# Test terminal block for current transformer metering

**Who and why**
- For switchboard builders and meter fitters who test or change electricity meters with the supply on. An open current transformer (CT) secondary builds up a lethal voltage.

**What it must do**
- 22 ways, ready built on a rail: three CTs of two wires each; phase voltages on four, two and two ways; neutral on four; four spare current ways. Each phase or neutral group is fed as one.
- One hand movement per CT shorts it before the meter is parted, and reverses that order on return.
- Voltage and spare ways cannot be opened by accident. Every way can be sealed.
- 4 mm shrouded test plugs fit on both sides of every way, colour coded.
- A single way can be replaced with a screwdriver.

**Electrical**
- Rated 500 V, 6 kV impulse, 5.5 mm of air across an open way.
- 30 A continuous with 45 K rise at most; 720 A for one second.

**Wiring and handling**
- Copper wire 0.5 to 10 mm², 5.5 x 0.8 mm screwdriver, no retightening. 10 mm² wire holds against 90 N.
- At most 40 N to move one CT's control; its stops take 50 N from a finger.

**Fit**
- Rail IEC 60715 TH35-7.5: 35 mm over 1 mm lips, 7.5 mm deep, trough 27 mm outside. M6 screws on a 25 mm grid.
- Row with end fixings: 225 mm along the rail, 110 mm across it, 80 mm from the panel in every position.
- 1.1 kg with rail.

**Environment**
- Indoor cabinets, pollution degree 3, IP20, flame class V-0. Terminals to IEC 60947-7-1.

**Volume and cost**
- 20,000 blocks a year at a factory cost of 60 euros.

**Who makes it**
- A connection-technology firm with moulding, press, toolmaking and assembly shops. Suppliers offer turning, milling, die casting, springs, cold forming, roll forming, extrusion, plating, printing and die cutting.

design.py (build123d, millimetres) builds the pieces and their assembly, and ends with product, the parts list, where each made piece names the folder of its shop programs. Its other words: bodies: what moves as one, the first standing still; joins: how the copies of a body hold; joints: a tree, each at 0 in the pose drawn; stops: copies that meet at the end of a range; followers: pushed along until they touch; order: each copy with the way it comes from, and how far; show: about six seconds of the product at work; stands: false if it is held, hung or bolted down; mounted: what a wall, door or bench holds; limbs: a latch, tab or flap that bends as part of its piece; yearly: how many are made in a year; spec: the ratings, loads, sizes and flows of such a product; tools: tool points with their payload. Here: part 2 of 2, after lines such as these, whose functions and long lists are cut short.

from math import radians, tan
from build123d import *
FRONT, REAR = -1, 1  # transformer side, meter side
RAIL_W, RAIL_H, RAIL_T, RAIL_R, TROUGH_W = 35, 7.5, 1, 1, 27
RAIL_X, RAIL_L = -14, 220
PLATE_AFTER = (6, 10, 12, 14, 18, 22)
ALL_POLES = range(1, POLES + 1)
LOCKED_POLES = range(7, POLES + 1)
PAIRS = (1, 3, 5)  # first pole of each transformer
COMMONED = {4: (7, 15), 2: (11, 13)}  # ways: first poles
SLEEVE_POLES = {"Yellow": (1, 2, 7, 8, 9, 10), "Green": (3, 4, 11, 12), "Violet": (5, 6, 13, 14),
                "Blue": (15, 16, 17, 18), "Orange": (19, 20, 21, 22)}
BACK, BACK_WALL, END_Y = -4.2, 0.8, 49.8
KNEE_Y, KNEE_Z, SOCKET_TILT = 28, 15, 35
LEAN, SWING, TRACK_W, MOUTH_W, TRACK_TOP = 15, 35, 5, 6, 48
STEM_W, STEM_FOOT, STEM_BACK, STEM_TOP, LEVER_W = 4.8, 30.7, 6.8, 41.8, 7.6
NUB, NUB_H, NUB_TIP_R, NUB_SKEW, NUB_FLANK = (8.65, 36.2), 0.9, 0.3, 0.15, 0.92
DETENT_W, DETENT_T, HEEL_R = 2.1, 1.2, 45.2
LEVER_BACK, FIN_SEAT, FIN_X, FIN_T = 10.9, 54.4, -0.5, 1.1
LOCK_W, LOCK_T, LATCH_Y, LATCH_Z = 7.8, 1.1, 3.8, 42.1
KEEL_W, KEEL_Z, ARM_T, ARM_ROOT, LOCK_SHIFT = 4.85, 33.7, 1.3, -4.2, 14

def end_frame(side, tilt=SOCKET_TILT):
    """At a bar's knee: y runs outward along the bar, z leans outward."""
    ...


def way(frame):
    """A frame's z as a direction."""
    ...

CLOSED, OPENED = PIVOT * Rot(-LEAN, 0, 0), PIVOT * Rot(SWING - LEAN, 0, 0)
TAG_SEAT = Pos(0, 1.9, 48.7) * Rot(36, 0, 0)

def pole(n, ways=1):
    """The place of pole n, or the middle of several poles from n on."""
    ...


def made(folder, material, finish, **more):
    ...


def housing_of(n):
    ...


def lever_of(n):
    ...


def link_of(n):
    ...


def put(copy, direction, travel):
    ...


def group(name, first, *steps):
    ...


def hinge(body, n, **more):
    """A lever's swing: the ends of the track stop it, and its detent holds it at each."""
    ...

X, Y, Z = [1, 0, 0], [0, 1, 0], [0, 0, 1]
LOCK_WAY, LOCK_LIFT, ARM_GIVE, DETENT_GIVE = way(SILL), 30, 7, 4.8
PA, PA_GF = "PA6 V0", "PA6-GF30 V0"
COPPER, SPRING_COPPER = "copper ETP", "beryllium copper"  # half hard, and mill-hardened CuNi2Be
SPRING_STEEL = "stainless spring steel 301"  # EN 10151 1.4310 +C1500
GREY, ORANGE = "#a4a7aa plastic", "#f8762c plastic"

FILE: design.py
SLEEVE_FINISH = {"Yellow": "#efe27c plastic", "Green": "#5cc794 plastic", "Violet": "#b02c88 plastic",
                 "Blue": "#1ea5e0 plastic", "Orange": ORANGE}
bodies, joins, joints, stops, limbs, followers = {"frame": ["Rail-1"]}, [], [], [], [], []
order = [{"put": ["Rail-1"]}, group("left stop", "End stop-1", put("Stop claw-1", X, 5)), put("@left stop", Z, 15)]

for n in ALL_POLES:
    colour = next(c for c in SLEEVE_POLES if n in SLEEVE_POLES[c])
    for k, side, bar in ((1, FRONT, f"Transformer bar-{n}"), (2, REAR, f"Meter bar-{n}")):
        its_tube, its_sleeve = f"Socket tube-{2 * n - 2 + k}", f"{colour} sleeve-{2 * SLEEVE_POLES[colour].index(n) + k}"
        joins += [[its_tube, bar, "stake"]]
        order += [group(f"bar {n}.{k}", bar, put(its_tube, way(end_frame(side)), 6), put(its_sleeve, way(end_frame(side)), 22))]
    springs = [{"put": [f"{leaf} spring-{2 * n - 1}", f"{leaf} spring-{2 * n}"], "from": X, "travel": 10} for leaf in ("Clamp", "Backing")]
    limbs += [{"name": f"detent {n}", "of": lever_of(n), "box": [[-LEVER_W / 2, STEM_BACK + 0.5, NUB[1] - 1.3], [0, LEVER_BACK, HEEL_R - 0.1]],
               "at": list((pole(n) * CLOSED * Pos((DETENT_T - STEM_W) / 2, NUB[0], HEEL_R - 0.1)).position),
               "axis": way(CLOSED * Rot(90, 0, 0)), "range": [0, DETENT_GIVE]}]
    followers += [{"joint": f"detent {n}", "between": [f"detent {n}", housing_of(n)], "toward": -1}]
    joins += [[lever_of(n), f"Disconnect blade-{n}", "snap"], [f"Lever tag-{n}", lever_of(n), "snap"], [housing_of(n), "Rail-1", "snap"]]
    order += [group(f"contacts {n}", f"@bar {n}.1", put(f"Disconnect blade-{n}", Y, 12), put(f"@bar {n}.2", way(CLOSED * Rot(-90, 0, 0)), 12)),
              group(f"slice {n}", housing_of(n), put(f"@contacts {n}", X, 10), *springs, put(lever_of(n), way(CLOSED), 15),
                    put(f"Lever tag-{n}", way(CLOSED * TAG_SEAT), 5)),
              {"put": [f"@slice {n}"], "turn": {"at": [0, -RAIL_W / 2, RAIL_H], "axis": X, "angle": 7},  # hooked on, then swung down
               "path": [[0, -2, 0], [0, 0, 70]]}]
    if n in PLATE_AFTER:
        its_plate = f"Separator plate-{PLATE_AFTER.index(n) + 1}"
        joins += [[its_plate, housing_of(n), "press"]]
        order[-2]["steps"] += [put(its_plate, X, 5)]

order += [group("right stop", "End stop-2", put("Stop claw-2", [-1, 0, 0], 5)), put("@right stop", Z, 70)]
joins += [["Marking strip-1", housing_of(n), "snap"] for n in ALL_POLES]
for k in (1, 2):
    joins += [[f"Stop claw-{k}", f"End stop-{k}", "press"], [f"End stop-{k}", "Rail-1", "snap"],
              [f"Stop claw-{k}", "Rail-1", "clamp"]]  # its legs spring outward in the trough

for ways, name in ((4, "Four way"), (2, "Two way")):
    for k, n in enumerate(COMMONED[ways], 1):
        inner, outer, its_head = f"{name} comb-{2 * k - 1}", f"{name} comb-{2 * k}", f"{name} head-{k}"
        for its_comb in (inner, outer):
            joins += [[its_head, its_comb, "overmould"]]
            joins += [[its_comb, f"Transformer bar-{n + i}", "clamp"] for i in range(ways)]  # sprung plugs that pull out
        order += [group(f"jumper {n}", inner, put(outer, way(end_frame(FRONT, SOCKET_TILT + 90)), 3),
                        put(its_head, way(end_frame(FRONT)), 12)),
                  put(f"@jumper {n}", way(end_frame(FRONT)), 30)]

for k, n in enumerate(PAIRS, 1):
    its_comb, its_head, its_cover = f"Shorting comb-{k}", f"Shorting head-{k}", f"Coupling cover-{k}"
    bodies[f"pair {k}"] = [*link_of(n), *link_of(n + 1), its_cover]  # with the cover unclipped each lever swings alone
    hinge(f"pair {k}", n)
    joins += [[its_head, its_comb, "overmould"], [its_head, housing_of(n), "snap"], [its_head, housing_of(n + 1), "snap"],
              [its_cover, lever_of(n), "snap"], [its_cover, lever_of(n + 1), "snap"]]
    order += [group(f"jumper {n}", its_comb, put(its_head, Z, 12)),
              put(f"@jumper {n}", Z, 20), put(its_cover, way(CLOSED), 20)]

for k, n in enumerate(LOCKED_POLES, 1):
    bodies[f"link {n}"], bodies[f"lock {n}"] = link_of(n), [f"Lockout-{k}"]
    # The pull itself cams the barb aside, and the lock-out can go back in at LOCKED_OPEN
    joints += [{"name": f"unlock {n}", "type": "slide", "on": "frame", "moves": f"lock {n}", "comes_out": True, "after": {f"barb {n}": ARM_GIVE},
                "at": list((pole(n) * Pos(0, LATCH_Y, LATCH_Z)).position), "axis": LOCK_WAY, "range": [0, LOCK_LIFT]}]
    limbs += [{"name": f"barb {n}", "of": f"Lockout-{k}", "box": [[0.3, ARM_ROOT + 0.1, LATCH_Z - 1.9], [3.4, LATCH_Y + 1.4, LATCH_Z + 1.7]],
               "at": list((pole(n) * Pos((KEEL_W - ARM_T) / 2, ARM_ROOT + 0.1, LATCH_Z)).position), "axis": Z, "range": [0, ARM_GIVE]}]
    hinge(f"link {n}", n, after={f"unlock {n}": LOCK_LIFT})
    order += [put(f"Lockout-{k}", LOCK_WAY, LOCK_LIFT)]

order += [put("Marking strip-1", Z, 5)]  # after the shorting jumpers, whose beads spring its rear lip

product = {
    "name": "Current transformer test terminal block, 22 poles",
    "yearly": 20000,
    "pieces": {
        "Rail": made("rail", "steel DC01", "zinc steel"),
        "End stop": made("end_stop", PA, GREY),
        "Stop claw": made("stop_claw", SPRING_STEEL, "stainless steel", flexible=True),
        "Current housing": made("current_housing", PA, GREY),
        "Voltage housing": made("voltage_housing", PA, GREY),
        "Separator plate": made("separator_plate", PA, GREY),
        "Transformer bar": made("transformer_bar", COPPER, "tin"),
        "Meter bar": made("meter_bar", COPPER, "tin"),
        "Clamp spring": made("clamp_spring", SPRING_STEEL, "stainless steel", flexible=True),
        "Backing spring": made("backing_spring", SPRING_STEEL, "stainless steel", flexible=True),
        "Socket tube": made("socket_tube", "brass C260", "nickel", set=True),
        **{f"{colour} sleeve": made("socket_sleeve", PA, finish) for colour, finish in SLEEVE_FINISH.items()},
        "Disconnect blade": made("disconnect_blade", SPRING_COPPER, "tin", flexible=True),
        "Orange lever": made("lever", PA_GF, ORANGE),
        "Grey lever": made("lever", PA_GF, "#dcdad0 plastic"),
        "Lever tag": made("lever_tag", PA, "white plastic", flexible=True),
        "Coupling cover": made("coupling_cover", "PC V0", "clear"),
        "Lockout": made("lock_out", PA, "#eedf6e plastic"),
        "Shorting comb": made("shorting_comb", COPPER, "tin"),
        "Shorting head": made("shorting_head", PA, ORANGE),
        "Four way comb": made("four_way_comb", SPRING_COPPER, "tin", flexible=True),
        "Four way head": made("four_way_head", PA, ORANGE),
        "Two way comb": made("two_way_comb", SPRING_COPPER, "tin", flexible=True),
        "Two way head": made("two_way_head", PA, ORANGE),
        "Marking strip": made("marking_strip", "PC V0", "white plastic", flexible=True),
    },
    "bodies": bodies, "joins": joins, "joints": joints, "stops": stops, "limbs": limbs, "followers": followers, "order": order,
    "show": [*[{"move": {f"swing {n}": SWING}, "seconds": 0.7} for n in PAIRS],
             {"move": {"barb 11": ARM_GIVE}, "seconds": 0.1}, {"move": {"unlock 11": LOCK_LIFT}, "seconds": 0.7},
             {"move": {"swing 11": SWING}, "seconds": 0.8},
             {"move": {"swing 11": 0}, "seconds": 0.8}, {"move": {"unlock 11": 0}, "seconds": 0.7},
             {"move": {"barb 11": 0}, "seconds": 0.1}, {"move": {f"swing {n}": 0 for n in PAIRS}, "seconds": 1}],
    "stands": False, "mounted": ["Rail-1"],
    "spec": {"mates": [["Rail-1", "DIN rail"], [housing_of(1), "DIN foot"], [housing_of(7), "DIN foot"], ["End stop-1", "DIN foot"]],
             "swap": {"pull": Z, "grip": housing_of(1), "release": "sprung catch of the foot",
                      "live": False, "tools": True},  # jumpers, cover and strip come off first, then the slice swings out
             "loads": [{"joint": "swing 1", "newtons": 50},  # a finger, IEC 60947-3
                       {"on": "Meter bar-1", "newtons": 90, "way": way(end_frame(REAR))}],  # pull on 10 mm2, IEC 60947-1
             "volts": 500, "amps": 30, "hz": 50, "ka": 0.72, "bil_kv": 6, "watts_lost": 18, "ip": 20,
             "size": [RAIL_L, 2 * END_Y, 67.5], "grams": 970},
}
